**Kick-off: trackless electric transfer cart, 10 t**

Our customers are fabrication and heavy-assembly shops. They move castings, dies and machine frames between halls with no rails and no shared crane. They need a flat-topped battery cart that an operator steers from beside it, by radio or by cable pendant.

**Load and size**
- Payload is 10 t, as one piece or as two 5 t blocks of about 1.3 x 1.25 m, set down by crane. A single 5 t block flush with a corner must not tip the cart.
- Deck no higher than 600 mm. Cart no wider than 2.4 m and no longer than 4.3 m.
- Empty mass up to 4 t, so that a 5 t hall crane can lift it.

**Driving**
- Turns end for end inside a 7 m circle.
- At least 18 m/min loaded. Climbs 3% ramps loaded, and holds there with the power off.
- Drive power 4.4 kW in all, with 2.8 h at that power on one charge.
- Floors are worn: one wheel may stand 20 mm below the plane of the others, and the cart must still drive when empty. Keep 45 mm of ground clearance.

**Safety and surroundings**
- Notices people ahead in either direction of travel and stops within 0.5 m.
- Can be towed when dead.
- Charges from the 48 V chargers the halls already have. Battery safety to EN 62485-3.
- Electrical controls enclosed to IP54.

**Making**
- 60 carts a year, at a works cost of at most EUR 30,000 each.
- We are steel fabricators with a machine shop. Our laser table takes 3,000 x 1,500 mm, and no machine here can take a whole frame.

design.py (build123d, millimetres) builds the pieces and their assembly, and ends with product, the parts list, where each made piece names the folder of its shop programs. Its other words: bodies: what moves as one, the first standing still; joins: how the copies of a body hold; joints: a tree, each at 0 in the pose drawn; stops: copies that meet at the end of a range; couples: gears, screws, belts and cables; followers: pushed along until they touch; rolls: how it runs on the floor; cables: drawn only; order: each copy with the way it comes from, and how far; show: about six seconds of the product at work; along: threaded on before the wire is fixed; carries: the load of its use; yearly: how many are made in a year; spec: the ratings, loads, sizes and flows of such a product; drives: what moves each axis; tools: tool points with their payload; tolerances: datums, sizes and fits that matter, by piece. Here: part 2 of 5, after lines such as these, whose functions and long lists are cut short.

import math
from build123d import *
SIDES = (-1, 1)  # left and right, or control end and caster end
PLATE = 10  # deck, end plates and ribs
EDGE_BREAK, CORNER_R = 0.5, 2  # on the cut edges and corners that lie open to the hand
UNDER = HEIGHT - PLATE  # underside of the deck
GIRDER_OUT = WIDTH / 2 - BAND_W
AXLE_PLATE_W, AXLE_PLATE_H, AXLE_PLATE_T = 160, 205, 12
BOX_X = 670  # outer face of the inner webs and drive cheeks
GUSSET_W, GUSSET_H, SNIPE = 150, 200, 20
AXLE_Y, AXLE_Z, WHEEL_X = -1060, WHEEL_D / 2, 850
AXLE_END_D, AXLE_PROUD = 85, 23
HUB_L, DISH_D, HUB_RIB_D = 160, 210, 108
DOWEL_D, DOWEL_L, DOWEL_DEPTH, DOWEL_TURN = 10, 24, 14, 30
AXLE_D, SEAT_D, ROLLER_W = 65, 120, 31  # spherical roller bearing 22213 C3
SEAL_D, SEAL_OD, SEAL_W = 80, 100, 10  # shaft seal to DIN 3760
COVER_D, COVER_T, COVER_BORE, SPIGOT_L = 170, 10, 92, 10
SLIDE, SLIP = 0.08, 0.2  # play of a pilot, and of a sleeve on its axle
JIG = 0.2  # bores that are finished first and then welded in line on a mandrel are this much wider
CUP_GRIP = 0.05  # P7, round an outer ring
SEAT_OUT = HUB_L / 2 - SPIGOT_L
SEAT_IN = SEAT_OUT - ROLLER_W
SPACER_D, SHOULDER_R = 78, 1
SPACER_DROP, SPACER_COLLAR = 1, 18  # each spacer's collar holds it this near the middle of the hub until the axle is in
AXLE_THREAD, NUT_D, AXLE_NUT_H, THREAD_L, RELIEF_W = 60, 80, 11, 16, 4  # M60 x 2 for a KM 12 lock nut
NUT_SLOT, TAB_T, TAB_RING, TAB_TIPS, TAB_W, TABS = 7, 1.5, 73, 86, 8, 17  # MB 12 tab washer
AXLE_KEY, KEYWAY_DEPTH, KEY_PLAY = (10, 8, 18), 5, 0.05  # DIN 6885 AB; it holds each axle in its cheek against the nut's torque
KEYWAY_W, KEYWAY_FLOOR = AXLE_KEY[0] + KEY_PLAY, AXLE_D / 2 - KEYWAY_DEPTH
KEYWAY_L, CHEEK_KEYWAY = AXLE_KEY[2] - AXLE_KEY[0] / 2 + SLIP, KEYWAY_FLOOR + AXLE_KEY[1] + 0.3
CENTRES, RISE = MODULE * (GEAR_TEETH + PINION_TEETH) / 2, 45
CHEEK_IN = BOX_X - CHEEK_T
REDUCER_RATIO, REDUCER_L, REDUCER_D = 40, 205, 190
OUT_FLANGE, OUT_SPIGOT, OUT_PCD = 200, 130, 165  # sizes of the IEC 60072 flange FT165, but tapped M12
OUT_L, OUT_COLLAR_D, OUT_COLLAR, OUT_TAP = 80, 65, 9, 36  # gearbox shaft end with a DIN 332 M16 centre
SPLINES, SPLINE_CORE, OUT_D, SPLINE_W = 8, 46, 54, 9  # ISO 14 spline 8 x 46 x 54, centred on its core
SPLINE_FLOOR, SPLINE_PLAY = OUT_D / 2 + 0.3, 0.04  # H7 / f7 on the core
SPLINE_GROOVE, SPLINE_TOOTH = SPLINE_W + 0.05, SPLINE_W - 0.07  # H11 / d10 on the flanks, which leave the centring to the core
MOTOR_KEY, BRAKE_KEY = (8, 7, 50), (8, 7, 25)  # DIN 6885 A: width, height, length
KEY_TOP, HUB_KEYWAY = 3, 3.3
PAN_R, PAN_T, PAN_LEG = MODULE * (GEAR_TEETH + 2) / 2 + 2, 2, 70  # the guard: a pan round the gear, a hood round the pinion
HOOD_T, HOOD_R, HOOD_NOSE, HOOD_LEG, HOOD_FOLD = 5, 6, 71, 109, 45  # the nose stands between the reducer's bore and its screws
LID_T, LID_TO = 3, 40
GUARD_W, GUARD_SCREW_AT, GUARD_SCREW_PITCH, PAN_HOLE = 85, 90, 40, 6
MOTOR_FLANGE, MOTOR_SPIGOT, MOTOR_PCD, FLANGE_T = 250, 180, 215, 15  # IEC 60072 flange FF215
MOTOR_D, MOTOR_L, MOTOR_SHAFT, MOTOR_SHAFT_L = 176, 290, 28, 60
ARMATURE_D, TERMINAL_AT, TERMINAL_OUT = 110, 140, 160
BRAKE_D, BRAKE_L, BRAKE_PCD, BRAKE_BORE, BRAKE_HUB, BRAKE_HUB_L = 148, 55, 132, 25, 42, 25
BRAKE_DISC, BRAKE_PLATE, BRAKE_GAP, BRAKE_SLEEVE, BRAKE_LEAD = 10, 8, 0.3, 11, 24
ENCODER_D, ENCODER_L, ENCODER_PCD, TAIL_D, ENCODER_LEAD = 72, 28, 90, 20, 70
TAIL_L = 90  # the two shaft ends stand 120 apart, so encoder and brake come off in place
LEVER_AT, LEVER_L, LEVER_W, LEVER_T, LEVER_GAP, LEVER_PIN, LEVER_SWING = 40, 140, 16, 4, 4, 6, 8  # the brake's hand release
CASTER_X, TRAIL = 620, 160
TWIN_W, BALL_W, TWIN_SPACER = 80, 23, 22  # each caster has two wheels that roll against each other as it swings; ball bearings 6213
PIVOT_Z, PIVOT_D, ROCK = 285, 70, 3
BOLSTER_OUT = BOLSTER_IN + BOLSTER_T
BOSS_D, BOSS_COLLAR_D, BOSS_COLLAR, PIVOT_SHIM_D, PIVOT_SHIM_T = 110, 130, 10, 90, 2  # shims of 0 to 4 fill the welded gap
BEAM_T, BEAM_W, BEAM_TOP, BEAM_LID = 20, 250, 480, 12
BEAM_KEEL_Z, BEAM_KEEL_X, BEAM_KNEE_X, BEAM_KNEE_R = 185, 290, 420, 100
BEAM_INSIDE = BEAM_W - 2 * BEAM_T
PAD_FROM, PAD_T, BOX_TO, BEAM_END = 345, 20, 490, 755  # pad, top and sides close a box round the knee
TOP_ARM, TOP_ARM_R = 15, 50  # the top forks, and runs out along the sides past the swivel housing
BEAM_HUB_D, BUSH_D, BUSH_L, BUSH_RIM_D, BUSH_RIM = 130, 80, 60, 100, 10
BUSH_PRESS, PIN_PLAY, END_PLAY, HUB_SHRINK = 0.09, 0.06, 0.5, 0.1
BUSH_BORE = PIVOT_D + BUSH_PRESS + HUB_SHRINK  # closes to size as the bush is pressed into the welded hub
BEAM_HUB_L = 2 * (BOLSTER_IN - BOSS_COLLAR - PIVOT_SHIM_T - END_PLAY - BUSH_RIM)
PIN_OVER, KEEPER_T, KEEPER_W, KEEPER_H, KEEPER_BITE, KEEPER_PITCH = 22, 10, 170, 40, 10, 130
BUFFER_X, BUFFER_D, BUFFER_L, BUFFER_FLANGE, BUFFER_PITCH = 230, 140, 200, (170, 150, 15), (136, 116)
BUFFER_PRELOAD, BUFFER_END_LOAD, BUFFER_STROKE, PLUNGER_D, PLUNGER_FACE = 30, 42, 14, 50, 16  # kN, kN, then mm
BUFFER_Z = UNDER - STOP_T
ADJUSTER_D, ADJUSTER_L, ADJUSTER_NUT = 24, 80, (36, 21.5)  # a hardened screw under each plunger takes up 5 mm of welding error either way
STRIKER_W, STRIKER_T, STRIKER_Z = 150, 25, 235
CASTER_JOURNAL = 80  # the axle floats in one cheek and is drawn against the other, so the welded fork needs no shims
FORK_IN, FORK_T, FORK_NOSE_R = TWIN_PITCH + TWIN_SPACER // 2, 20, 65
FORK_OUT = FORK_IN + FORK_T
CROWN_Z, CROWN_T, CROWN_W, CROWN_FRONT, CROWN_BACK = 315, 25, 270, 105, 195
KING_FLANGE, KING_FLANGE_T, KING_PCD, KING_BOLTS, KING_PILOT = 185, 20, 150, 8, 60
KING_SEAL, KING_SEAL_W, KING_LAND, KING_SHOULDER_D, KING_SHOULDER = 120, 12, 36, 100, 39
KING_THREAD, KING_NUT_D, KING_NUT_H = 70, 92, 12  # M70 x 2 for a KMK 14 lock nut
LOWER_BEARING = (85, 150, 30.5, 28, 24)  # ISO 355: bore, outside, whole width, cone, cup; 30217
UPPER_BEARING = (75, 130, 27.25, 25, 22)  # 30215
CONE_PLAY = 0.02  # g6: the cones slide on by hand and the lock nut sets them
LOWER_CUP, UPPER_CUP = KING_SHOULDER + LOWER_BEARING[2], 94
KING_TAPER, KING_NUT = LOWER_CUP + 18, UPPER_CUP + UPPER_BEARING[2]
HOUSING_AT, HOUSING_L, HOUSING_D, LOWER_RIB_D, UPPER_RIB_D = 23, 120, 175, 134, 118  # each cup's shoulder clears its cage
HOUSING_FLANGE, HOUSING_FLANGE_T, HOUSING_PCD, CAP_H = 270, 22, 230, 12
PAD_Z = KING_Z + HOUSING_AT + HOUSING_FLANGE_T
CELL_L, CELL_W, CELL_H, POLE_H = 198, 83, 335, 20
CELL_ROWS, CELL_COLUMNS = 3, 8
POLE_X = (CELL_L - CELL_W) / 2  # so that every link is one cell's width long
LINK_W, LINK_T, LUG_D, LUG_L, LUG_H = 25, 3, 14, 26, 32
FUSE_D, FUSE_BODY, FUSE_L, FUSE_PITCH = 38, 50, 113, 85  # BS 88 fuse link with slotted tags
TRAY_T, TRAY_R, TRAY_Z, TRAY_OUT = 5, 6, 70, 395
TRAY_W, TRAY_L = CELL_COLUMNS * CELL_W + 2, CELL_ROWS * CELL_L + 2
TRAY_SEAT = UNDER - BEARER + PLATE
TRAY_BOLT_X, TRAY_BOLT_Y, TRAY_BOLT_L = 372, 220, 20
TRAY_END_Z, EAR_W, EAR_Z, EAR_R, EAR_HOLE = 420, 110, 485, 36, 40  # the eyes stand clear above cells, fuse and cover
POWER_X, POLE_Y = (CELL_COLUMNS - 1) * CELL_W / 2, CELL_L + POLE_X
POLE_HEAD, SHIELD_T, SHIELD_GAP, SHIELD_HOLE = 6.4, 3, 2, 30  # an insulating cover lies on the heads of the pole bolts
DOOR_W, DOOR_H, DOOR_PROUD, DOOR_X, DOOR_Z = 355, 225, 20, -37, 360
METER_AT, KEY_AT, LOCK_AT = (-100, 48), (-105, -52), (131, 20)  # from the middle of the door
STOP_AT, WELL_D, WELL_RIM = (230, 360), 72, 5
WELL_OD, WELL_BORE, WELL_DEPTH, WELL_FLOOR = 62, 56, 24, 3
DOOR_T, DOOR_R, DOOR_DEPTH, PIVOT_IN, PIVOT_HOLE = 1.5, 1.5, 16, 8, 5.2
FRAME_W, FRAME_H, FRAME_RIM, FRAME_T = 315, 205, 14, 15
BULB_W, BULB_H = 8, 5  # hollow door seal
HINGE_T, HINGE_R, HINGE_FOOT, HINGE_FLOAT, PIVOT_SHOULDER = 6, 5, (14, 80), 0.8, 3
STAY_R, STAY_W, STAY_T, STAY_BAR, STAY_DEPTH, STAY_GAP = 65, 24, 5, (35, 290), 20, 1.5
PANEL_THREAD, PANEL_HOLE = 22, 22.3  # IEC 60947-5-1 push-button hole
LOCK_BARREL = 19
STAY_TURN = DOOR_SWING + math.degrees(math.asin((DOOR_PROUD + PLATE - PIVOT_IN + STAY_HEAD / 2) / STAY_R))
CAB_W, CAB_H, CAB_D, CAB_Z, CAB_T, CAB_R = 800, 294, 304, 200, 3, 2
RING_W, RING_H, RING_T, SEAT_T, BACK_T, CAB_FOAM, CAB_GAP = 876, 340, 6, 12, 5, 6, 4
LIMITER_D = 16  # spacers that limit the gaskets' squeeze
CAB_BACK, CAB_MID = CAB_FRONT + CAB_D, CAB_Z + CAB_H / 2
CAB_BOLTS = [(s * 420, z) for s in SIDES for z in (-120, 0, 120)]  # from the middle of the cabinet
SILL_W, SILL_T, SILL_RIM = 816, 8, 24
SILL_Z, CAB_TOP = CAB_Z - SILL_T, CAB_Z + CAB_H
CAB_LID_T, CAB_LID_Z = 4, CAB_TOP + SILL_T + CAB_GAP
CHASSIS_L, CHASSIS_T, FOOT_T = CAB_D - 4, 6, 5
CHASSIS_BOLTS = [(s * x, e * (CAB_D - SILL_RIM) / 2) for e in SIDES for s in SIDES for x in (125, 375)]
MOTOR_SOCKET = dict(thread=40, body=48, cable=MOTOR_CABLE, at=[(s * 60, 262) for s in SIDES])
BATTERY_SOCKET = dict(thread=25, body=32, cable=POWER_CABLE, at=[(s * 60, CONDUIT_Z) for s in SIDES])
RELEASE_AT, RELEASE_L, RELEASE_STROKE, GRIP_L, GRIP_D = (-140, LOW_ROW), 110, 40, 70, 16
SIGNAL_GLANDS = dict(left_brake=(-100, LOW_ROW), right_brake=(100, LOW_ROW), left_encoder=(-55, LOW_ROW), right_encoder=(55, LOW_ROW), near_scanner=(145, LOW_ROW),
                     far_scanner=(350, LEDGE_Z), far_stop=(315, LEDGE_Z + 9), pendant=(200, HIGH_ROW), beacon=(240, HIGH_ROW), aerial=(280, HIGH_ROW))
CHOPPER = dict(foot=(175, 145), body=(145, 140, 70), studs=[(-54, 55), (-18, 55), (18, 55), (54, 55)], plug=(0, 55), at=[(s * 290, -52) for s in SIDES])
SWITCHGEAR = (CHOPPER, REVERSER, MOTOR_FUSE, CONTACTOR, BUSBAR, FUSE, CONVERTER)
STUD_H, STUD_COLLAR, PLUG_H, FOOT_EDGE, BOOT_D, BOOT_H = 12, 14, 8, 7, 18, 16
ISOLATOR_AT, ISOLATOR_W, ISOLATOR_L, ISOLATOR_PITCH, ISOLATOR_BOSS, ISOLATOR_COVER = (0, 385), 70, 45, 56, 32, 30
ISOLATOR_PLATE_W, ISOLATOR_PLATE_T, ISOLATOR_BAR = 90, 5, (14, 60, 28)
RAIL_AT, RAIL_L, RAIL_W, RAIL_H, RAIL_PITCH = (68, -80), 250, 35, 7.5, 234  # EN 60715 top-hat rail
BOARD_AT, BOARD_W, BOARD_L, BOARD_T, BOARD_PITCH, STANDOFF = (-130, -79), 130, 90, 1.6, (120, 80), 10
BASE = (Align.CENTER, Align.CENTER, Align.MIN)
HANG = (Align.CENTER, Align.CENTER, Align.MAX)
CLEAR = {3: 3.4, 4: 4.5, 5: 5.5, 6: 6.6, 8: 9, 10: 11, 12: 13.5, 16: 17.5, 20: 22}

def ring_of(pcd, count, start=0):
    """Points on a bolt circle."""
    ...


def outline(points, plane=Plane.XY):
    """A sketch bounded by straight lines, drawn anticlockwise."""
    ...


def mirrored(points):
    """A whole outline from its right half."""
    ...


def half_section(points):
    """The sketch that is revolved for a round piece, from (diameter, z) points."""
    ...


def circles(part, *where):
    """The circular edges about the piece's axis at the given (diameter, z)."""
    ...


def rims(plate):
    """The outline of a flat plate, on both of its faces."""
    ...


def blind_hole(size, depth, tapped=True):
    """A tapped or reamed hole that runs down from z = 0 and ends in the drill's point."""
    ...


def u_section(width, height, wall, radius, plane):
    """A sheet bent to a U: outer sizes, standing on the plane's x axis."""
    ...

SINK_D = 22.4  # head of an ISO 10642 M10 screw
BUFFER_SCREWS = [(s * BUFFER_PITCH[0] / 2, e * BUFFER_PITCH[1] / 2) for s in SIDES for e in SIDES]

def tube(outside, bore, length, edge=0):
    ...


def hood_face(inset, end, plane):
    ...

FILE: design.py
def make_gear_hood():
    with BuildPart() as hood:
        extrude(hood_face(0, HOOD_LEG, Plane.XZ), amount=GUARD_W / 2, both=True)
        extrude(hood_face(HOOD_T, HOOD_LEG, Plane.XZ), amount=GUARD_W / 2, both=True, mode=Mode.SUBTRACT)
        with Locations(*[Location((0, e * GUARD_SCREW_PITCH / 2, GUARD_SCREW_AT), (0, 90, 0)) for e in SIDES]):
            Hole(5 / 2)  # M5
    return hood.part


def make_hood_lid():
    with BuildPart() as lid:
        extrude(hood_face(0, LID_TO, Plane.XY), amount=LID_T)
    return lid.part


def make_gear_pan():
    """Its legs run toward -x and lap over the hood's."""
    with BuildPart() as pan:
        with BuildSketch(Plane.XZ):
            for radius, mode in ((PAN_R + PAN_T, Mode.ADD), (PAN_R, Mode.SUBTRACT)):
                SlotCenterPoint((-PAN_R, 0), (0, 0), 2 * radius, mode=mode)
            with Locations((-PAN_LEG, 0)):
                Rectangle(4 * PAN_R, 4 * PAN_R, align=(Align.MAX, Align.CENTER), mode=Mode.SUBTRACT)
        extrude(amount=GUARD_W / 2, both=True)
        with Locations((GUARD_SCREW_AT - CENTRES, 0)), GridLocations(0, GUARD_SCREW_PITCH, 1, 2):
            Hole(PAN_HOLE / 2)
    return pan.part


def threaded_end(seat, size, nut_face, way):
    """From a seat of that diameter through a relief to the tip of a lock nut's thread."""
    shoulder, tip = nut_face - way * RELIEF_W, nut_face + way * THREAD_L
    return [(seat, shoulder - way), (seat - 2, shoulder), (size - 3, shoulder), (size - 3, nut_face), (size, nut_face),
            (size, tip - 1.5 * way), (size - 3, tip), (0, tip)]


AXLE_SEAT = AXLE_D - 0.02  # g6, under a standing inner ring
AXLE_TOP = GIRDER_OUT + AXLE_PLATE_T + AXLE_PROUD - WHEEL_X
AXLE_NUT, AXLE_STEP = CHEEK_IN - WHEEL_X, 105


def axle_keyway(nut_face):
    """It runs out through the thread, so the key slides in once the axle has passed the bearings; the tab washer's tongue follows it."""
    with BuildPart() as keyway:
        with BuildSketch(Plane.YZ.offset(KEYWAY_FLOOR)):
            SlotCenterPoint((0, nut_face - THREAD_L), (0, nut_face + KEYWAY_L), KEYWAY_W)
        extrude(amount=KEYWAY_DEPTH)
    return keyway.part


def make_drive_axle():
    end = AXLE_END_D - SLIDE
    with BuildPart() as axle:
        revolve(half_section([(0, AXLE_TOP), (end, AXLE_TOP), (end, AXLE_STEP), (SEAL_D, AXLE_STEP - 5), (SEAL_D, SEAT_OUT + 5), (SEAL_D - 4, SEAT_OUT),
                              (AXLE_SEAT, SEAT_OUT), *threaded_end(AXLE_SEAT, AXLE_THREAD, AXLE_NUT, -1)]), Axis.Z)
        chamfer(circles(axle, (end, AXLE_TOP)), 2)
        fillet(circles(axle, (AXLE_SEAT, SEAT_OUT)), SHOULDER_R)
        add(axle_keyway(AXLE_NUT), mode=Mode.SUBTRACT)
    return axle.part


CASTER_HEAD, CASTER_SHOULDER = FORK_OUT + 12, FORK_IN - TWIN_SPACER


def make_caster_axle():
    journal = CASTER_JOURNAL - SLIDE
    with BuildPart() as axle:
        revolve(half_section([(0, CASTER_HEAD), (journal, CASTER_HEAD), (journal, CASTER_SHOULDER), (AXLE_SEAT, CASTER_SHOULDER),
                              *threaded_end(AXLE_SEAT, AXLE_THREAD, -FORK_OUT, -1)]), Axis.Z)
        chamfer(circles(axle, (journal, CASTER_HEAD), (journal, CASTER_SHOULDER)), 1.5)
        fillet(circles(axle, (AXLE_SEAT, CASTER_SHOULDER)), SHOULDER_R)
        add(axle_keyway(-FORK_OUT), mode=Mode.SUBTRACT)
    return axle.part


def collared_spacer(length, bore):
    """A spacer between inner rings, whose collar lies loosely in that bore of the hub."""
    collar = bore - 2 * SPACER_DROP
    with BuildPart() as spacer:
        add(tube(SPACER_D, AXLE_D + SLIP, length, 1))
        with BuildSketch(Plane.XY.offset(length / 2)):
            Circle(collar / 2)
            Circle(SPACER_D / 2, mode=Mode.SUBTRACT)
        extrude(amount=SPACER_COLLAR / 2, both=True)
        chamfer(circles(spacer, *[(collar, (length + e * SPACER_COLLAR) / 2) for e in SIDES]), 1)
    return spacer.part


def make_drive_spacer():
    return collared_spacer(2 * SEAT_IN, HUB_RIB_D)


def make_drive_sleeve():
    return tube(SEAL_D, AXLE_D + SLIP, WHEEL_X - BOX_X - SEAT_OUT, 1.5)


def make_caster_spacer():
    return collared_spacer(TWIN_SPACER, HUB_RIB_D)


def make_twin_spacer():
    """Between a caster's two wheels, and between the second and the keyed cheek."""
    return collared_spacer(TWIN_SPACER, SEAT_D)


def make_pivot_shim():
    return tube(PIVOT_SHIM_D, PIVOT_D + SLIP, PIVOT_SHIM_T)


# ================================================================ levelling beam and casters
def make_beam_side():
    with BuildPart() as side:
        extrude(outline(mirrored([(BEAM_KEEL_X, BEAM_KEEL_Z), (BEAM_KNEE_X, PAD_Z), (BEAM_END, PAD_Z), (BEAM_END, BEAM_TOP - 2 * SNIPE),
                                  (BEAM_END - 2 * SNIPE, BEAM_TOP)])), amount=BEAM_T)
        fillet([edge for edge in side.edges().filter_by(Axis.Z) if math.isclose(abs(edge.center().X), BEAM_KNEE_X)], BEAM_KNEE_R)
        chamfer([edge for edge in rims(side) if edge.center().Y < PAD_Z + 1], EDGE_BREAK)
        with Locations((0, PIVOT_Z)):
            Hole(BEAM_HUB_D / 2 + SLIP)
    return side.part


def make_beam_top():
    with BuildPart() as top:
        with BuildSketch():
            Rectangle(BEAM_END - 2 * SNIPE - PAD_FROM, BEAM_INSIDE, align=(Align.MIN, Align.CENTER))
            with Locations((BOX_TO - PAD_FROM, 0)):
                RectangleRounded(BEAM_END - PAD_FROM, BEAM_INSIDE - 2 * TOP_ARM, TOP_ARM_R, align=(Align.MIN, Align.CENTER), mode=Mode.SUBTRACT)
        extrude(amount=BEAM_LID)
    return top.part


def make_beam_rib():
    with BuildPart() as plate:
        Box(BEAM_INSIDE, BEAM_TOP - PAD_Z, PLATE, align=(Align.CENTER, Align.MIN, Align.MIN))
    return plate.part


def make_beam_striker():
    """It carries the screw on which a buffer's plunger bears, level with the pivot, so that it hardly slides."""
    with BuildPart() as plate:
        Box(STRIKER_W, BEAM_INSIDE, STRIKER_T, align=BASE)
        Hole(ADJUSTER_D / 2)  # M24
    return plate.part


HOUSING_BOLTS = ring_of(HOUSING_PCD, 2, 30) + ring_of(HOUSING_PCD, 2, -30)


def make_beam_pad():
    with BuildPart() as pad:
        with Locations((PAD_FROM - CASTER_X, 0)):
            Box(BEAM_END - PAD_FROM, BEAM_INSIDE, PAD_T, align=(Align.MIN, Align.CENTER, Align.MIN))
        Hole(HOUSING_D / 2 + SLIP)
        with Locations(*HOUSING_BOLTS):
            Hole(CLEAR[20] / 2)
    return pad.part


NIPPLE_FLAT = BEAM_HUB_D / 2


def make_beam_hub():
    with BuildPart() as hub:
        Cylinder(BEAM_HUB_D / 2, BEAM_HUB_L)
        Hole(BUSH_D / 2)
        chamfer(hub.edges().filter_by(GeomType.CIRCLE), 1)
        Cylinder(10 / 2, BEAM_HUB_D, rotation=(90, 0, 0), align=BASE, mode=Mode.SUBTRACT)  # M10 x 1 for the grease nipple
    return hub.part


def make_pivot_bush():
    outside = BUSH_D + BUSH_PRESS
    with BuildPart() as bush:
        revolve(half_section([(BUSH_BORE, -BUSH_L), (outside, -BUSH_L), (outside, 0), (BUSH_RIM_D, 0), (BUSH_RIM_D, BUSH_RIM), (BUSH_BORE, BUSH_RIM)]), Axis.Z)
        chamfer(circles(bush, (BUSH_BORE, -BUSH_L), (outside, -BUSH_L), (BUSH_BORE, BUSH_RIM)), 1)
    return bush.part


KEEPER_PLAY = 0.2
PIN_FOOT, PIN_TOP, PIN_SLOT = -BOLSTER_OUT - 5, BOLSTER_OUT + PIN_OVER, KEEPER_T + 2 * KEEPER_PLAY


def make_pivot_pin():
    with BuildPart() as pin:
        with Locations((0, 0, PIN_FOOT)):
            Cylinder((PIVOT_D - PIN_PLAY) / 2, PIN_TOP - PIN_FOOT, align=BASE)
        chamfer(pin.edges().filter_by(GeomType.CIRCLE), 2)
        with Locations((0, PIVOT_D / 2 - KEEPER_BITE - KEEPER_PLAY, BOLSTER_OUT + KEEPER_T / 2)):
            Box(PIVOT_D, PIVOT_D, PIN_SLOT, align=(Align.CENTER, Align.MIN, Align.CENTER), mode=Mode.SUBTRACT)  # DIN 15058 keeper slot
    return pin.part


def make_keeper_plate():
    with BuildPart() as keeper:
        with BuildSketch():
            RectangleRounded(KEEPER_W, KEEPER_H, 5)
            with GridLocations(KEEPER_PITCH, 0, 2, 1):
                Circle(CLEAR[12] / 2, mode=Mode.SUBTRACT)
        extrude(amount=KEEPER_T)
    return keeper.part


KING_HOLES = ring_of(KING_PCD, KING_BOLTS, 180 / KING_BOLTS)


def make_fork_crown():
    with BuildPart() as crown:
        with BuildSketch():
            with Locations((0, (CROWN_BACK - CROWN_FRONT) / 2)):
                RectangleRounded(CROWN_W, CROWN_FRONT + CROWN_BACK, 15)
        extrude(amount=CROWN_T)
        Hole(KING_PILOT / 2 + SLIP)
        with Locations(*KING_HOLES):
            Hole(CLEAR[16] / 2)
    return crown.part


def fork_plate(bore):
    top = CROWN_Z - AXLE_Z
    corners = [(CROWN_BACK - 15 - TRAIL, top), (15 - CROWN_FRONT - TRAIL, top)]
    turns = [math.atan2(y, x) + way * math.acos(FORK_NOSE_R / math.hypot(x, y)) for (x, y), way in zip(corners, SIDES)]
    back, front = [(FORK_NOSE_R * math.cos(a), FORK_NOSE_R * math.sin(a)) for a in turns]
    with BuildPart() as cheek:
        with BuildSketch():
            with BuildLine():
                Polyline(back, *corners, front)
                ThreePointArc(front, (0, -FORK_NOSE_R), back)
            make_face()
        extrude(amount=FORK_T)
        Hole(bore / 2)
        chamfer(circles(cheek, (bore, 0), (bore, FORK_T)), 1)
    return cheek.part


def make_fork_cheek():
    with BuildPart() as cheek:
        add(fork_plate(AXLE_D + JIG))
        Box(CHEEK_KEYWAY, KEYWAY_W, FORK_T, align=(Align.MIN, Align.CENTER, Align.MIN), mode=Mode.SUBTRACT)
    return cheek.part


def make_journal_cheek():
    return fork_plate(CASTER_JOURNAL + JIG)


def make_kingpin():
    lower, upper = LOWER_BEARING[0] - CONE_PLAY, UPPER_BEARING[0] - CONE_PLAY
    with BuildPart() as pin:
        revolve(half_section([(0, -SPIGOT_L), (KING_PILOT, -SPIGOT_L), (KING_PILOT, 0), (KING_FLANGE, 0), (KING_FLANGE, KING_FLANGE_T),
                              (KING_SEAL, KING_FLANGE_T), (KING_SEAL, KING_LAND), (KING_SHOULDER_D, KING_LAND), (KING_SHOULDER_D, KING_SHOULDER),
                              (lower, KING_SHOULDER), (lower, LOWER_CUP), (upper, KING_TAPER), *threaded_end(upper, KING_THREAD, KING_NUT, 1)]), Axis.Z)
        chamfer(circles(pin, (KING_PILOT, -SPIGOT_L), (KING_FLANGE, KING_FLANGE_T), (KING_SEAL, KING_LAND)), 1)
        fillet(circles(pin, (KING_SEAL, KING_FLANGE_T), (KING_SHOULDER_D, KING_LAND), (lower, KING_SHOULDER)), SHOULDER_R)
        with Locations(*KING_HOLES):
            Hole(16 / 2)  # M16
    return pin.part


def make_swivel_housing():
    lower, upper = LOWER_BEARING[1] - CUP_GRIP, UPPER_BEARING[1] - CUP_GRIP
    low_floor, high_floor = LOWER_CUP - HOUSING_AT, UPPER_CUP - HOUSING_AT
    with BuildPart() as housing:
        revolve(half_section([(lower, 0), (HOUSING_FLANGE, 0), (HOUSING_FLANGE, HOUSING_FLANGE_T), (HOUSING_D, HOUSING_FLANGE_T), (HOUSING_D, HOUSING_L),
                              (upper, HOUSING_L), (upper, high_floor), (UPPER_RIB_D, high_floor), (LOWER_RIB_D, low_floor), (lower, low_floor)]), Axis.Z)
        chamfer(circles(housing, (lower, 0), (HOUSING_FLANGE, 0), (HOUSING_D, HOUSING_L), (upper, HOUSING_L)), 1)
        with Locations(*HOUSING_BOLTS):
            Hole(20 / 2)  # M20
    return housing.part


# ================================================================ battery tray; z = 0 under its floor
TRAY_H = TRAY_SEAT - TRAY_Z
TRAY_BOLTS = [(s * TRAY_BOLT_X, e * TRAY_BOLT_Y) for s in SIDES for e in SIDES]


def make_battery_tray():
    inner, outer, top = TRAY_W / 2, TRAY_W / 2 + TRAY_T, TRAY_H + TRAY_T
    with BuildPart() as tray:
        with BuildSketch(Plane.XZ) as sketch:
            add(outline(mirrored([(outer, 0), (outer, TRAY_H), (TRAY_OUT, TRAY_H), (TRAY_OUT, top), (inner, top), (inner, TRAY_T)])))
            for radius, corners in ((TRAY_R, {(inner, TRAY_T), (outer, TRAY_H)}), (TRAY_R + TRAY_T, {(outer, 0), (inner, top)})):
                fillet([v for v in sketch.vertices() if (round(abs(v.X), 3), round(v.Y, 3)) in corners], radius)
        extrude(amount=TRAY_L / 2 + TRAY_T, both=True)
        with Locations(*TRAY_BOLTS):
            Hole(CLEAR[12] / 2)  # wide for M10, across two bends
    return tray.part


def make_tray_end():
    top, eye = TRAY_END_Z - TRAY_Z, EAR_Z - TRAY_Z
    with BuildPart() as end:
        with BuildSketch() as sketch:
            add(outline(mirrored([(TRAY_W / 2, TRAY_T), (TRAY_W / 2, top), (EAR_W / 2, top), (EAR_R, eye)])))
            fillet(sketch.vertices().group_by(Axis.Y)[0], TRAY_R)
            with Locations((0, eye)):
                Circle(EAR_R)
                Circle(EAR_HOLE / 2, mode=Mode.SUBTRACT)
        extrude(amount=TRAY_T)
    return end.part


def make_battery_cover():
    """It lies between the tray's walls and ears, with a hole over each cell's valve and notches for the fuse and the two lugs."""
    edge = SHIELD_GAP - TRAY_L / 2
    with BuildPart() as cover:
        with BuildSketch():
            RectangleRounded(TRAY_W - 2 * SHIELD_GAP, -2 * edge, 10)
            with GridLocations(CELL_W, CELL_L, CELL_COLUMNS, CELL_ROWS):
                Circle(SHIELD_HOLE / 2, mode=Mode.SUBTRACT)
            with Locations((0, edge)):
                RectangleRounded(FUSE_BODY + 4 * SHIELD_GAP, 2 * (FUSE_D / 2 + SHIELD_GAP - POLE_Y - edge), 3, mode=Mode.SUBTRACT)
                with GridLocations(2 * POWER_X, 0, 2, 1):
                    RectangleRounded(LINK_W, 2 * LINK_W, 3, mode=Mode.SUBTRACT)
        extrude(amount=SHIELD_T)
    return cover.part


def make_cell_link():
    with BuildPart() as link:
        with BuildSketch():
            SlotCenterToCenter(CELL_W, LINK_W)
            with GridLocations(CELL_W, 0, 2, 1):
                Circle(CLEAR[10] / 2, mode=Mode.SUBTRACT)
        extrude(amount=LINK_T)
    return link.part


# ================================================================ door and cabinet
def make_door():
    """Its face lies on z = 0 and its rim stands up toward the cart, so x runs from right to left."""
    corner = DOOR_T + DOOR_R
    with BuildPart() as door:
        extrude(u_section(DOOR_W, DOOR_DEPTH, DOOR_T, DOOR_R, Plane.XZ), amount=DOOR_H / 2 - corner, both=True)
        extrude(u_section(DOOR_H, DOOR_DEPTH, DOOR_T, DOOR_R, Plane.YZ), amount=DOOR_W / 2 - corner, both=True)
        with Locations(*[(-x, y) for x, y in (METER_AT, KEY_AT)]):
            Hole(PANEL_HOLE / 2)
        with Locations((-LOCK_AT[0], LOCK_AT[1])):
            Hole(LOCK_BARREL / 2 + SLIP)
        with Locations(Location((DOOR_W / 2 - PIVOT_IN, 0, PIVOT_IN), (90, 0, 0))):
            Hole(PIVOT_HOLE / 2)  # for the two pivot screws
    return door.part


def door_ring(inset):
    """The door frame's face, that much narrower on both edges."""
    with BuildSketch() as ring:
        RectangleRounded(FRAME_W - 2 * inset, FRAME_H - 2 * inset, 5 + FRAME_RIM - inset)
        RectangleRounded(FRAME_W - 2 * (FRAME_RIM - inset), FRAME_H - 2 * (FRAME_RIM - inset), 5 + inset, mode=Mode.SUBTRACT)
    return ring.sketch


def make_door_frame():
    with BuildPart() as ring:
        extrude(door_ring(0), amount=FRAME_T)
    return ring.part


def make_door_gasket():
    with BuildPart() as seal:
        extrude(door_ring((FRAME_RIM - BULB_W) / 2), amount=BULB_H)
        fillet(seal.edges().group_by(Axis.Z)[-1], BULB_W / 4)
    return seal.part


def make_hinge_lug():
    near, far = HINGE_FOOT
    wall = DOOR_PROUD - PIVOT_IN
    with BuildPart() as lug:
        with BuildSketch():
            Polygon((0, -HINGE_R), (far, -HINGE_R), (far, wall), (near, wall), (near, HINGE_R), (0, HINGE_R), align=None)
            Circle(HINGE_R)
        extrude(amount=HINGE_T)
        Hole(4 / 2)  # M4
    return lug.part


STAY_PIN = ring_of(2 * STAY_R, 1, STAY_TURN)[0]


def make_door_stay():
    """A bar across the inside of the door, and an arm that curves round the hinge into the cabinet."""
    (start, end), face, root = STAY_BAR, DOOR_T - PIVOT_IN, 7
    with BuildPart() as stay:
        with BuildSketch():
            with Locations((start, face)):
                Rectangle(end - start, STAY_DEPTH, align=(Align.MIN, Align.MIN))
            with BuildLine():
                arm = CenterArc((0, 0), STAY_R, root, STAY_TURN - root)
            SlotArc(arm, STAY_W)
        extrude(amount=STAY_T)
        fillet([edge for edge in stay.edges().filter_by(Axis.Z) if abs(edge.center().Y - face - STAY_DEPTH) < 0.01], 5)
        with Locations(STAY_PIN):
            Hole(5 / 2)  # M5
    return stay.part


def make_stop_well():
    floor = WELL_RIM - WELL_DEPTH
    with BuildPart() as well:
        revolve(half_section([(PANEL_HOLE, floor - WELL_FLOOR), (WELL_OD, floor - WELL_FLOOR), (WELL_OD, 0), (WELL_D, 0), (WELL_D, WELL_RIM),
                              (WELL_BORE, WELL_RIM), (WELL_BORE, floor), (PANEL_HOLE, floor)]), Axis.Z)
        chamfer(circles(well, (WELL_D, WELL_RIM), (WELL_BORE, WELL_RIM), (WELL_OD, floor - WELL_FLOOR)), 1)
    return well.part


def make_cabinet_wall():
    with BuildPart() as wall:
        Box(CAB_D, CAB_H, CAB_T, align=BASE)
    return wall.part


def floor_ring(thickness, hole):
    with BuildPart() as ring:
        with BuildSketch():
            Rectangle(SILL_W, CAB_D)
            RectangleRounded(SILL_W - 2 * SILL_RIM, CAB_D - 2 * SILL_RIM, 3, mode=Mode.SUBTRACT)
            with Locations(*CHASSIS_BOLTS):
                Circle(hole / 2, mode=Mode.SUBTRACT)
        extrude(amount=thickness)
    return ring.part


def make_cabinet_sill():
    return floor_ring(SILL_T, 8)  # M8


def make_chassis_gasket():
    return floor_ring(CAB_FOAM, LIMITER_D + 2 * SLIP)


GLANDS = [(BATTERY_SOCKET["thread"], BATTERY_SOCKET["at"]), (16, [*SIGNAL_GLANDS.values(), RELEASE_AT])]  # EN 62444 threads, pitch 1.5


def make_gland_plate():
    with BuildPart() as plate:
        with BuildSketch():
            with Locations((0, CAB_MID)):
                RectangleRounded(CAB_W + 2 * BACK_T, CAB_H + 2 * BACK_T, BACK_T)
            with Locations(*MOTOR_SOCKET["at"]):
                Circle(MOTOR_SOCKET["thread"] / 2 + SLIP, mode=Mode.SUBTRACT)
        extrude(amount=BACK_T)
        chamfer(rims(plate), EDGE_BREAK)
        for size, places in GLANDS:
            with Locations(*places):
                Hole(size / 2)
    return plate.part


def cabinet_ring(thickness, hole, height=RING_H):
    with BuildPart() as ring:
        with BuildSketch():
            with Locations((0, (height - RING_H) / 2)):
                RectangleRounded(RING_W, height, 10)
            RectangleRounded(CAB_W - 2 * CAB_T, CAB_H - 2 * CAB_T, CAB_R, mode=Mode.SUBTRACT)
            with Locations(*CAB_BOLTS):
                Circle(hole / 2, mode=Mode.SUBTRACT)
        extrude(amount=thickness)
    return ring.part


def make_cabinet_seat():
    """Its top edge is the service hatch's front ledge."""
    return cabinet_ring(SEAT_T, 8, UNDER - CAB_MID + RING_H / 2)  # M8

def make_cabinet_flange():
    with BuildPart() as flange:
        add(cabinet_ring(RING_T, CLEAR[8] + 1))
        chamfer(rims(flange), EDGE_BREAK)
    return flange.part


def make_cabinet_gasket():
    return cabinet_ring(CAB_FOAM, LIMITER_D + 2 * SLIP)


def make_gasket_spacer():
    return tube(LIMITER_D, CLEAR[8] + 1, CAB_GAP)


def feet(unit):
    """The screw holes in the foot of a piece of switchgear."""
    x, y = (size / 2 - FOOT_EDGE for size in unit["foot"])
    return [(s * x, e * y) for s in SIDES for e in SIDES] if unit is CHOPPER else [(s * x, 0) for s in SIDES]


GEAR_SCREWS = [(x + u, y + v) for unit in SWITCHGEAR for x, y in unit["at"] for u, v in feet(unit)]
RAIL_SCREWS = [(RAIL_AT[0] + s * RAIL_PITCH / 2, RAIL_AT[1]) for s in SIDES]
BOARD_HOLES = [(s * BOARD_PITCH[0] / 2, e * BOARD_PITCH[1] / 2) for s in SIDES for e in SIDES]
BOARD_POSTS = [(BOARD_AT[0] + x, BOARD_AT[1] + y) for x, y in BOARD_HOLES]
CHASSIS_TAPS = ((5, GEAR_SCREWS + RAIL_SCREWS), (3, BOARD_POSTS))


def sill_cover(thickness):
    with BuildPart() as cover:
        with BuildSketch():
            RectangleRounded(SILL_W, CHASSIS_L, 5)
            with Locations(*CHASSIS_BOLTS):
                Circle(CLEAR[8] / 2, mode=Mode.SUBTRACT)
        extrude(amount=thickness)
        chamfer(rims(cover), EDGE_BREAK)
    return cover.part


def make_cabinet_lid():
    return sill_cover(CAB_LID_T)


ISOLATOR_SCREWS = [(s * ISOLATOR_PITCH / 2, e * ISOLATOR_PITCH / 2) for s in SIDES for e in SIDES]


def make_isolator_plate():
    """It hangs from the upper sill."""
    top = CAB_TOP - ISOLATOR_AT[1]
    with BuildPart() as plate:
        with Locations((0, top)):
            Box(ISOLATOR_PLATE_W, top + ISOLATOR_PLATE_W / 2, ISOLATOR_PLATE_T, align=(Align.CENTER, Align.MAX, Align.MIN))
        fillet(plate.edges().filter_by(Axis.Z).group_by(Axis.Y)[0], 10)
        Hole(ISOLATOR_BOSS / 2 + SLIP)
        with Locations(*ISOLATOR_SCREWS):
            Hole(CLEAR[5] / 2)
    return plate.part


def make_chassis():
    with BuildPart() as chassis:
        add(sill_cover(CHASSIS_T))
        for size, places in CHASSIS_TAPS:
            with Locations(*places):
                Hole(size / 2)
    return chassis.part


def make_relay_board():
    with BuildPart() as board:
        Box(BOARD_W, BOARD_L, BOARD_T, align=BASE)
        with Locations(*BOARD_HOLES):
            Hole(3.2 / 2)
    return board.part


# ================================================================ bought: fasteners
def shank(size, length):
    with BuildPart() as piece:
        Cylinder(size / 2, length, align=HANG)
        chamfer(piece.edges().sort_by(Axis.Z)[0], min(0.12 * size, 0.6))
    return piece.part


def hexagon(flats, z=0):
    with BuildSketch(Plane.XY.offset(z)) as sketch:
        RegularPolygon(flats / 2, 6, major_radius=False)
    return sketch.sketch


def make_cap_screw(size, length):
    head, key = {3: (5.5, 2.5), 4: (7, 3), 5: (8.5, 4), 6: (10, 5), 10: (16, 8), 12: (18, 10), 20: (30, 17)}[size]
    with BuildPart() as screw:
        Cylinder(head / 2, size, align=BASE)
        chamfer(screw.edges().sort_by(Axis.Z)[-1], 0.1 * size)
        add(shank(size, length))
        extrude(hexagon(key, size), amount=-0.55 * size, mode=Mode.SUBTRACT)
    return screw.part


def make_hex_bolt(size, length):
    flats, head = {8: (13, 5.3), 10: (16, 6.4), 12: (18, 7.5), 16: (24, 10)}[size]
    with BuildPart() as bolt:
        extrude(hexagon(flats), amount=head)
        add(shank(size, length))
    return bolt.part


def make_lid_bolt():
    washer = 2
    with BuildPart() as bolt:
        Cylinder(17 / 2, washer, align=BASE)
        extrude(hexagon(13, washer), amount=5.3)
        add(shank(8, CAB_LID_T + CAB_GAP + SILL_T))
    return bolt.part


def make_tray_bolt():
    """DIN 6921 M10; its flange bridges the tray's wide hole."""
    flats, head, flange, edge, slope = 15, 9.2, 22.3, 1.5, 1.6
    with BuildPart() as bolt:
        revolve(half_section([(0, 0), (flange, 0), (flange, edge), (flats - 1, edge + slope), (0, edge + slope)]), Axis.Z)
        extrude(hexagon(flats), amount=head)
        add(shank(10, TRAY_BOLT_L))
    return bolt.part


def make_set_screw(size, length):
    with BuildPart() as screw:
        add(shank(size, length))
        extrude(hexagon(size / 2), amount=-0.6 * size, mode=Mode.SUBTRACT)
    return screw.part


def make_hatch_screw():
    with BuildPart() as screw:
        Cone(10 / 2, SINK_D / 2, (SINK_D - 10) / 2, align=HANG)
        add(shank(10, 20))
        extrude(hexagon(6), amount=-4.4, mode=Mode.SUBTRACT)
    return screw.part


def make_pivot_screw():
    top = PIVOT_SHOULDER + 2.5
    with BuildPart() as screw:
        revolve(half_section([(0, -6), (4, -6), (4, 0), (5, 0), (5, PIVOT_SHOULDER), (9, PIVOT_SHOULDER), (9, top), (0, top)]), Axis.Z)
        extrude(hexagon(2.5, top), amount=-2, mode=Mode.SUBTRACT)
    return screw.part


def make_hex_nut(size, flats, height):
    with BuildPart() as nut:
        extrude(hexagon(flats), amount=height)
        Hole(size / 2)
    return nut.part


def make_ring_nut(size, outside, height, slot):
    with BuildPart() as nut:
        Cylinder(outside / 2, height, align=BASE)
        chamfer(nut.edges().sort_by(Axis.Z)[-1], height / 6)
        Hole(size / 2)
        with PolarLocations(outside / 2, 4):
            Box(0.8 * slot, slot, height, align=BASE, mode=Mode.SUBTRACT)
    return nut.part


def make_tab_washer():
    """Its tongue lies in the axle's keyway on +x, where one of its tabs is bent into a slot of the nut."""
    tab, bent = NUT_SLOT - 1, NUT_D / 2 - 0.4 * NUT_SLOT + SLIP
    with BuildPart() as washer:
        with BuildSketch():
            with Locations(*[Rot(0, 0, 360 * k / TABS) for k in range(1, TABS)]):
                Rectangle(TAB_TIPS / 2 - SLIP, tab, align=(Align.MIN, Align.CENTER))
            Rectangle(bent + TAB_T, tab, align=(Align.MIN, Align.CENTER))
            Circle(TAB_RING / 2)
            Circle((AXLE_THREAD + SLIP) / 2, mode=Mode.SUBTRACT)
            with Locations((KEYWAY_FLOOR + SLIP, 0)):
                Rectangle(KEYWAY_DEPTH, TAB_W, align=(Align.MIN, Align.CENTER))
        extrude(amount=TAB_T)
        with Locations((bent, 0)):
            Box(TAB_T, tab, TAB_TIPS / 2 - bent + TAB_T, align=(Align.MIN, Align.CENTER, Align.MIN))
    return washer.part


def make_axle_key():
    """Its round end, about z = 0, lies in the keyway's end, and the tab washer shuts in its square end."""
    width, height, length = AXLE_KEY
    with BuildPart() as key:
        with BuildSketch(Plane.YZ):
            Rectangle(width, length - width / 2, align=(Align.CENTER, Align.MIN))
            Circle(width / 2)
        extrude(amount=height)
        chamfer(key.edges().filter_by(Plane.YZ), 0.5)
    return key.part


def make_standoff():
    with BuildPart() as post:
        extrude(hexagon(5.5), amount=STANDOFF)
        add(shank(3, 5))
        with Locations((0, 0, STANDOFF)):
            Hole(3 / 2, 7)
    return post.part


def make_dowel():
    with BuildPart() as dowel:
        Cylinder(DOWEL_D / 2, DOWEL_L, align=BASE)
        chamfer(dowel.edges().filter_by(GeomType.CIRCLE), 1)
    return dowel.part


def make_key(width, height, length):
    with BuildPart() as key:
        with BuildSketch():
            SlotOverall(length, width)
        extrude(amount=height)
        chamfer(key.edges().filter_by(Plane.XY), 0.5 if width > 8 else 0.3)
    return key.part


def key_at(shaft, key, z):
    """Where a key lies in the +x side of a shaft along z."""
    return Location((shaft / 2 + KEY_TOP - key[1], 0, z), (0, 90, 0))


def key_slot(width, height, length):
    with BuildPart() as slot:
        with BuildSketch():
            SlotOverall(length, width)
        extrude(amount=height)
    return slot.part


def make_grease_nipple():
    with BuildPart() as nipple:
        revolve(half_section([(2.5, -5.5), (8.8, -5.5), (10, -4.9), (10, 0), (6, 3), (4.9, 4.4), (4.9, 5.8), (6.5, 6.8), (6.5, 7.9), (3.2, 10.5), (0, 10.5), (0, 3), (2.5, 3)]), Axis.Z)
        with BuildSketch():
            RegularPolygon(11 / 2, 6, major_radius=False, rotation=30)
            Circle(2.5 / 2, mode=Mode.SUBTRACT)
        extrude(amount=3)
    return nipple.part


# ================================================================ bought: bearings and seals
RACE_R, BARREL_D, BARREL_L, BARREL_TILT, BARRELS = 55, 12.8, 11.5, 9, 18


def make_spherical_outer():
    with BuildPart() as ring:
        Cylinder(SEAT_D / 2, ROLLER_W)
        chamfer(ring.edges().filter_by(GeomType.CIRCLE), 1.5)
        Sphere(RACE_R, mode=Mode.SUBTRACT)
    return ring.part


def make_spherical_inner():
    orbit = RACE_R - BARREL_D / 2 - 0.04
    with BuildPart() as barrel:
        revolve(half_section([(0, -BARREL_L / 2), (BARREL_D - 0.7, -BARREL_L / 2), (BARREL_D, 0), (BARREL_D - 0.7, BARREL_L / 2), (0, BARREL_L / 2)]), Axis.Z)
    with BuildPart() as ring:
        Cylinder(43.2, ROLLER_W)
        Hole(AXLE_D / 2)
        chamfer(ring.edges().filter_by(GeomType.CIRCLE), 1.5)
        with Locations(*[Rot(0, 0, 360 * (k + e / 4) / BARRELS) * Rot(0, e * BARREL_TILT, 0) * Pos(orbit, 0, 0) for e in SIDES for k in range(BARRELS)]):
            add(barrel.part)
    return ring.part


BALL_SHOULDER, BALL_TRACK, BALL_D = 83, 102, 14


def make_ball_outer():
    """The outer ring with its two seals."""
    half = [(SEAT_D, BALL_W / 2), (BALL_TRACK + 4, BALL_W / 2), (BALL_TRACK + 4, BALL_W / 2 - 1), (BALL_SHOULDER + 0.1, BALL_W / 2 - 1), (BALL_SHOULDER + 0.1, BALL_D / 2 + 0.03),
            (BALL_TRACK + 0.06, BALL_D / 2 + 0.03)]
    with BuildPart() as ring:
        revolve(half_section(half + [(d, -z) for d, z in reversed(half)]), Axis.Z)
        chamfer(circles(ring, *[(SEAT_D, e * BALL_W / 2) for e in SIDES]), 1.5)
    return ring.part


def make_ball_inner():
    with BuildPart() as ring:
        Cylinder(BALL_SHOULDER / 2, BALL_W)
        Cylinder(BALL_TRACK / 2, BALL_D)
        Hole(AXLE_D / 2)
        chamfer(circles(ring, *[(AXLE_D, e * BALL_W / 2) for e in SIDES]), 1.5)
    return ring.part


TAPER = 15


def raceway(bearing, z):
    """Radius of a taper bearing's outer raceway; the cup's back lies on z = 0."""
    bore, outside, _, _, cup = bearing
    return outside / 2 - 0.085 * (outside - bore) - (cup - z) * math.tan(math.radians(TAPER))


def make_taper_cup(bearing):
    _, outside, _, _, cup = bearing
    with BuildPart() as ring:
        revolve(half_section([(2 * raceway(bearing, 0), 0), (outside, 0), (outside, cup), (2 * raceway(bearing, cup), cup)]), Axis.Z)
        chamfer(circles(ring, (outside, 0)), 1.5)
    return ring.part


def make_taper_cone(bearing):
    bore, outside, whole, cone, cup = bearing
    roller, front, back = 0.2 * (outside - bore), whole - cone, whole - 0.15 * cone
    track = [2 * (raceway(bearing, z) - roller) + 1 for z in (front, back)]
    band = [(2 * (raceway(bearing, z) - 0.04), z) for z in (front + 1, cup)]
    with BuildPart() as ring:
        revolve(half_section([(bore, front), (track[0], front), *band, (track[1], back), (track[1] + 1, whole), (bore, whole)]), Axis.Z)
        chamfer(circles(ring, (bore, whole)), 1.5)
    return ring.part


def make_shaft_seal(bore, outside, width):
    """Its closed back lies on z = 0 and its lip opens toward the grease at +z."""
    room = (outside - bore) / 2
    ring = [(0.93, 0), (1, 0.1), (1, 0.9), (0.93, 1), (0.76, 1), (0.72, 0.95), (0.72, 0.28)]
    lip = [(0.3, 0.28), (0.25, 0.42), (0.3, 0.56), (0.3, 0.76), (0.36, 0.8), (0.36, 0.88), (0.3, 0.95), (0.23, 0.95), (0, 0.72), (0.205, 0.28), (0.22, 0)]
    with BuildPart() as seal:
        with BuildSketch(Plane.XZ):
            add(outline([(bore / 2 + a * room, b * width) for a, b in ring] + [(bore / 2 + a * width, b * width) for a, b in lip]))
            with Locations((bore / 2 + 0.34 * width, 0.66 * width)):
                Circle(0.07 * width)  # garter spring
        revolve(axis=Axis.Z)
    return seal.part


def make_end_cap():
    outside = UPPER_BEARING[1]
    with BuildPart() as cap:
        revolve(half_section([(0, 0), (outside, 0), (outside, 1 - CAP_H), (outside - 1, -CAP_H), (outside - 6, -CAP_H), (outside - 6, -2), (0, -2)]), Axis.Z)
    return cap.part


# ================================================================ bought: buffer; z = 0 on the mounting face, plunger toward -z
PLUNGER_TIP, PLUNGER_HEAD, PLUNGER_DOME = PIVOT_Z - BUFFER_Z, (90, 12), 2
PLUNGER_SEAT = 30 - BUFFER_L  # the disc springs hold the plunger's head on this shoulder


def make_buffer_body():
    with BuildPart() as body:
        Box(*BUFFER_FLANGE, align=HANG)
        Cylinder(BUFFER_D / 2, BUFFER_L, align=HANG)
        chamfer(circles(body, (BUFFER_D, -BUFFER_L)), 3)
        with Locations((0, 0, PLUNGER_SEAT)):
            Cylinder(PLUNGER_HEAD[0] / 2 + 0.05, PLUNGER_HEAD[1] + BUFFER_STROKE, align=BASE, mode=Mode.SUBTRACT)
            Cylinder(PLUNGER_D / 2 + 0.05, BUFFER_L, align=HANG, mode=Mode.SUBTRACT)
        with Locations(*BUFFER_SCREWS):
            Hole(CLEAR[10] / 2)
    return body.part


def make_buffer_plunger():
    head, top = PLUNGER_HEAD[0], PLUNGER_SEAT + PLUNGER_HEAD[1]
    with BuildPart() as plunger:
        revolve(half_section([(0, PLUNGER_TIP), (PLUNGER_FACE, PLUNGER_TIP), (PLUNGER_D, PLUNGER_TIP + PLUNGER_DOME), (PLUNGER_D, PLUNGER_SEAT), (head, PLUNGER_SEAT),
                              (head, top), (0, top)]), Axis.Z)
    return plunger.part


# ================================================================ bought: drive; z = 0 on the mounting face, +z outboard
REDUCER_SPLIT, INPUT_BEARING_AT, INPUT_BEARING = -100, -170, (90, 20)
MOTOR_BOLTS = ring_of(MOTOR_PCD, 4, 45)
BRAKE_BOLTS = ring_of(BRAKE_PCD, 3, 90)


def make_reducer_case():
    back = -REDUCER_L
    with BuildPart() as case:
        revolve(half_section([(0, 4), (OUT_SPIGOT - 1, 4), (OUT_SPIGOT - SLIDE, 3.5), (OUT_SPIGOT - SLIDE, 0), (OUT_FLANGE, 0), (OUT_FLANGE, -16), (140, -16), (140, -35),
                              (REDUCER_D, -50), (REDUCER_D, -150), (150, -165), (150, back + 16), (MOTOR_FLANGE, back + 16), (MOTOR_FLANGE, back),
                              (MOTOR_SPIGOT, back), (MOTOR_SPIGOT, back + 5), (0, back + 5)]), Axis.Z)
        with Locations((0, 0, REDUCER_SPLIT)):
            with PolarLocations(REDUCER_D / 2, 8, start_angle=22.5):
                Cylinder(7, 90)  # bosses of the ring gear's bolts
            with Locations(*[Rot(0, 90 * e, 0) * Pos(0, 0, REDUCER_D / 2) for e in SIDES]):
                Cylinder(11, 14)  # filler and drain plugs
        Hole(OUT_COLLAR_D / 2 + 0.05)
        with Locations((0, 0, INPUT_BEARING_AT)):
            Cylinder(INPUT_BEARING[0] / 2 + 0.05, INPUT_BEARING[1] + 0.1, mode=Mode.SUBTRACT)
        with Locations(*[(x, y, -16) for x, y in ring_of(OUT_PCD, 4)], *[(x, y, back) for x, y in MOTOR_BOLTS]):
            Cylinder(12 / 2, 16, align=BASE, mode=Mode.SUBTRACT)
    return case.part


OUT_END = OUT_COLLAR + OUT_L
MOTOR_KEY_AT = key_at(MOTOR_SHAFT, MOTOR_KEY, MOTOR_SHAFT_L / 2)
BRAKE_KEY_AT = key_at(BRAKE_BORE, BRAKE_KEY, -MOTOR_L - BRAKE_HUB_L / 2)


def make_reducer_output():
    with BuildPart() as shaft:
        revolve(half_section([(0, REDUCER_SPLIT), (OUT_COLLAR_D, REDUCER_SPLIT), (OUT_COLLAR_D, OUT_COLLAR), (0, OUT_COLLAR)]), Axis.Z)
        with BuildSketch(Plane.XY.offset(OUT_COLLAR)):
            with PolarLocations(0, SPLINES):
                Rectangle(OUT_D, SPLINE_TOOTH, align=(Align.MIN, Align.CENTER))
            Circle(OUT_D / 2, mode=Mode.INTERSECT)
            Circle((SPLINE_CORE - SPLINE_PLAY) / 2)
        extrude(amount=OUT_L)
        chamfer(shaft.edges().group_by(Axis.Z)[-1].filter_by(GeomType.CIRCLE).filter_by(lambda edge: 2 * edge.radius > SPLINE_CORE), 1)
        with Locations((0, 0, OUT_END)):
            add(blind_hole(16, OUT_TAP), mode=Mode.SUBTRACT)
    return shaft.part


def make_reducer_input():
    mouth, depth = -REDUCER_L + 5, MOTOR_SHAFT_L - 3
    with BuildPart() as shaft:
        with Locations((0, 0, mouth)):
            Cylinder(OUT_COLLAR_D / 2, REDUCER_SPLIT - 0.2 - mouth, align=BASE)
        with Locations((0, 0, INPUT_BEARING_AT)):
            Cylinder(INPUT_BEARING[0] / 2, INPUT_BEARING[1])
        with Locations((0, 0, mouth)):
            Cylinder(MOTOR_SHAFT / 2, depth, align=BASE, mode=Mode.SUBTRACT)
            Box(MOTOR_SHAFT / 2 + HUB_KEYWAY, MOTOR_KEY[0], depth, align=(Align.MIN, Align.CENTER, Align.MIN), mode=Mode.SUBTRACT)
    return shaft.part


JOURNAL_D = 30


def make_motor_stator():
    with BuildPart() as stator:
        revolve(half_section([(0, 4), (MOTOR_SPIGOT - 1, 4), (MOTOR_SPIGOT - SLIDE, 3.5), (MOTOR_SPIGOT - SLIDE, 0), (MOTOR_FLANGE, 0), (MOTOR_FLANGE, -FLANGE_T),
                              (MOTOR_D, -FLANGE_T), (MOTOR_D, -205), (MOTOR_D + 4, -205), (MOTOR_D + 4, -255), (MOTOR_D, -255), (MOTOR_D, -MOTOR_L), (0, -MOTOR_L)]), Axis.Z)
        with Locations((0, TERMINAL_OUT - 55, -TERMINAL_AT)):
            Box(100, 60, 110)  # terminal box
        with Locations(Location((0, TERMINAL_OUT, -TERMINAL_AT), (90, 0, 0))):
            Cylinder(15, 25, align=BASE)  # its gland
        revolve(half_section([(0, -25), (150, -25), (150, -50), (ARMATURE_D + 2, -50), (ARMATURE_D + 2, -180), (150, -180), (150, -262), (0, -262)]), Axis.Z, mode=Mode.SUBTRACT)
        Hole(JOURNAL_D / 2 + 0.05)
        with Locations(*[(x, y, -FLANGE_T) for x, y in MOTOR_BOLTS]):
            Cylinder(CLEAR[12] / 2, FLANGE_T, align=BASE, mode=Mode.SUBTRACT)
        with Locations(*[Location((-y, x, -MOTOR_L), (180, 0, 0)) for x, y in BRAKE_BOLTS]):
            add(blind_hole(6, 14), mode=Mode.SUBTRACT)
    return stator.part


def make_motor_rotor():
    tail, step = -MOTOR_L - TAIL_L, -MOTOR_L - BRAKE_L + 5
    with BuildPart() as rotor:
        revolve(half_section([(0, MOTOR_SHAFT_L), (MOTOR_SHAFT, MOTOR_SHAFT_L), (MOTOR_SHAFT, 4), (JOURNAL_D, 4), (JOURNAL_D, -25.1), (45, -25.1), (45, -32), (96, -36),
                              (96, -50), (ARMATURE_D, -50), (ARMATURE_D, -180), (96, -180), (96, -200), (72, -205), (72, -250), (45, -250), (45, -261.9), (JOURNAL_D, -261.9),
                              (JOURNAL_D, -MOTOR_L + 1), (BRAKE_BORE, -MOTOR_L + 1), (BRAKE_BORE, step), (TAIL_D, step), (TAIL_D, tail), (0, tail)]), Axis.Z)
        chamfer(circles(rotor, (MOTOR_SHAFT, MOTOR_SHAFT_L), (TAIL_D, tail)), 1)
        add(MOTOR_KEY_AT * key_slot(*MOTOR_KEY), mode=Mode.SUBTRACT)
        add(BRAKE_KEY_AT * key_slot(*BRAKE_KEY), mode=Mode.SUBTRACT)
    return rotor.part


# Brake and encoder: z = 0 on the motor's tail face, +z inboard, leads toward -y.
BRAKE_HOLES = [(-y, -x) for x, y in BRAKE_BOLTS]
ENCODER_SCREWS = ring_of(ENCODER_PCD, 2)
COIL_AT = BRAKE_DISC + BRAKE_PLATE + BRAKE_GAP
COLLAR_D, COLLAR_AT = TAIL_D + 16, BRAKE_L + ENCODER_L + 0.5
COLLAR_SCREW = Location((0, COLLAR_D / 2, (COLLAR_AT + TAIL_L) / 2), (-90, 0, 0))
LEVER_R = BRAKE_D / 2 + LEVER_GAP


def make_brake_body():
    with BuildPart() as body:
        with Locations((0, 0, COIL_AT)):
            Cylinder(BRAKE_D / 2, BRAKE_L - COIL_AT, align=BASE)
        chamfer(body.edges().group_by(Axis.Z)[-1], 1.5)
        revolve(half_section([(BRAKE_D - 0.5, 0), (BRAKE_D + 3, 0), (BRAKE_D + 3, COIL_AT + 2), (BRAKE_D - 0.5, COIL_AT + 2)]), Axis.Z)  # dust ring
        with Locations(Location((0, 0, LEVER_AT), (90, 0, 0))):
            Cylinder(LEVER_PIN / 2, 2 * (LEVER_R + LEVER_T + 2))  # pivots of the hand release
            Cylinder(LEVER_PIN, 2 * LEVER_R - 0.2)
        with Locations(*BRAKE_HOLES):
            Cylinder(BRAKE_SLEEVE / 2, COIL_AT, align=BASE)
            Hole(6.4 / 2)
        Hole(BRAKE_HUB / 2 + 0.5)
        with Locations(*[(x, y, BRAKE_L) for x, y in ENCODER_SCREWS]):
            add(blind_hole(4, 9), mode=Mode.SUBTRACT)
    return body.part


def make_brake_lever():
    with BuildPart() as lever:
        with BuildSketch():
            for radius, mode in ((LEVER_R + LEVER_T, Mode.ADD), (LEVER_R, Mode.SUBTRACT)):
                SlotCenterPoint((-LEVER_R, 0), (0, 0), 2 * radius, mode=mode)
            with Locations((-LEVER_W / 2, 0)):
                Rectangle(4 * LEVER_R, 4 * LEVER_R, align=(Align.MAX, Align.CENTER), mode=Mode.SUBTRACT)
        extrude(amount=LEVER_W / 2, both=True)
        with Locations((LEVER_R + 1, 0)):
            Box(LEVER_L + LEVER_W / 2 - LEVER_R, LEVER_W, 2 * LEVER_T, align=(Align.MIN, Align.CENTER, Align.CENTER))
        with Locations((LEVER_L, 0)):
            Hole(3 / 2)  # for the release wire
        with Locations(Rot(90, 0, 0)):
            Hole(LEVER_PIN / 2 + 0.05)
    return lever.part


def make_brake_plate():
    with BuildPart() as plate:
        with Locations((0, 0, BRAKE_DISC)):
            Cylinder(BRAKE_D / 2 - 0.5, BRAKE_PLATE, align=BASE)
        Hole(BRAKE_HUB / 2 + 0.5)
        with Locations(*BRAKE_HOLES):
            Hole(BRAKE_SLEEVE / 2 + 0.2)
    return plate.part


def make_brake_disc():
    with BuildPart() as disc:
        Cylinder((BRAKE_PCD - BRAKE_SLEEVE) / 2 - 1, BRAKE_DISC, align=BASE)
        Cylinder(BRAKE_HUB / 2, BRAKE_HUB_L, align=BASE)
        Hole(BRAKE_BORE / 2)
        Box(BRAKE_BORE / 2 + HUB_KEYWAY, BRAKE_KEY[0], BRAKE_HUB_L, align=(Align.MIN, Align.CENTER, Align.MIN), mode=Mode.SUBTRACT)
    return disc.part


def make_encoder_body():
    with BuildPart() as body:
        with BuildSketch(Plane.XY.offset(BRAKE_L)):
            SlotCenterToCenter(ENCODER_PCD, 14)  # torque tether
        extrude(amount=2)
        with Locations((0, 0, BRAKE_L + 1)):
            Cylinder(ENCODER_D / 2, ENCODER_L - 1, align=BASE)
        Hole(TAIL_D / 2 + 4.05)
        with Locations(*ENCODER_SCREWS):
            Hole(CLEAR[4] / 2)
    return body.part


def make_encoder_hub():
    with BuildPart() as hub:
        revolve(half_section([(TAIL_D, BRAKE_L + 2), (TAIL_D + 8, BRAKE_L + 2), (TAIL_D + 8, COLLAR_AT), (COLLAR_D, COLLAR_AT), (COLLAR_D, TAIL_L), (TAIL_D, TAIL_L)]), Axis.Z)
        with Locations(COLLAR_SCREW):
            Cylinder(3 / 2, COLLAR_D / 2, align=HANG, mode=Mode.SUBTRACT)
    return hub.part


# ================================================================ bought: battery and electrics
def make_cell():
    with BuildPart() as cell:
        Box(CELL_L, CELL_W, CELL_H, align=BASE)
        chamfer(cell.edges().group_by(Axis.Z)[0], 4)
        with Locations((0, 0, CELL_H)):
            Cylinder(17, 22, align=BASE)  # relief valve
            with GridLocations(2 * POLE_X, 0, 2, 1):
                Cylinder(13, POLE_H, align=BASE)
        with Locations(*[(s * POLE_X, 0, CELL_H + POLE_H) for s in SIDES]):
            Hole(10 / 2, 18)
    return cell.part


def make_battery_fuse():
    """It takes the place of the middle link."""
    with BuildPart() as fuse:
        with BuildSketch():
            RectangleRounded(FUSE_L, LINK_W, 2)
            with GridLocations(FUSE_PITCH, 0, 2, 1):
                SlotOverall(14, 10.5, mode=Mode.SUBTRACT)
        extrude(amount=LINK_T)
        with Locations((0, 0, LINK_T / 2)):
            Cylinder(FUSE_D / 2, FUSE_BODY, rotation=(0, 90, 0))
    return fuse.part


def make_cable_lug():
    """Bent at a right angle, so that its lead rises inside the tray's outline."""
    with BuildPart() as lug:
        with BuildSketch():
            Circle(11)
            Rectangle(LUG_D - 2, LUG_L, align=(Align.CENTER, Align.MAX))
            Circle(CLEAR[10] / 2, mode=Mode.SUBTRACT)
        extrude(amount=LINK_T)
        with Locations((0, -LUG_L)):
            Cylinder(LUG_D / 2, LUG_H, align=BASE)
    return lug.part
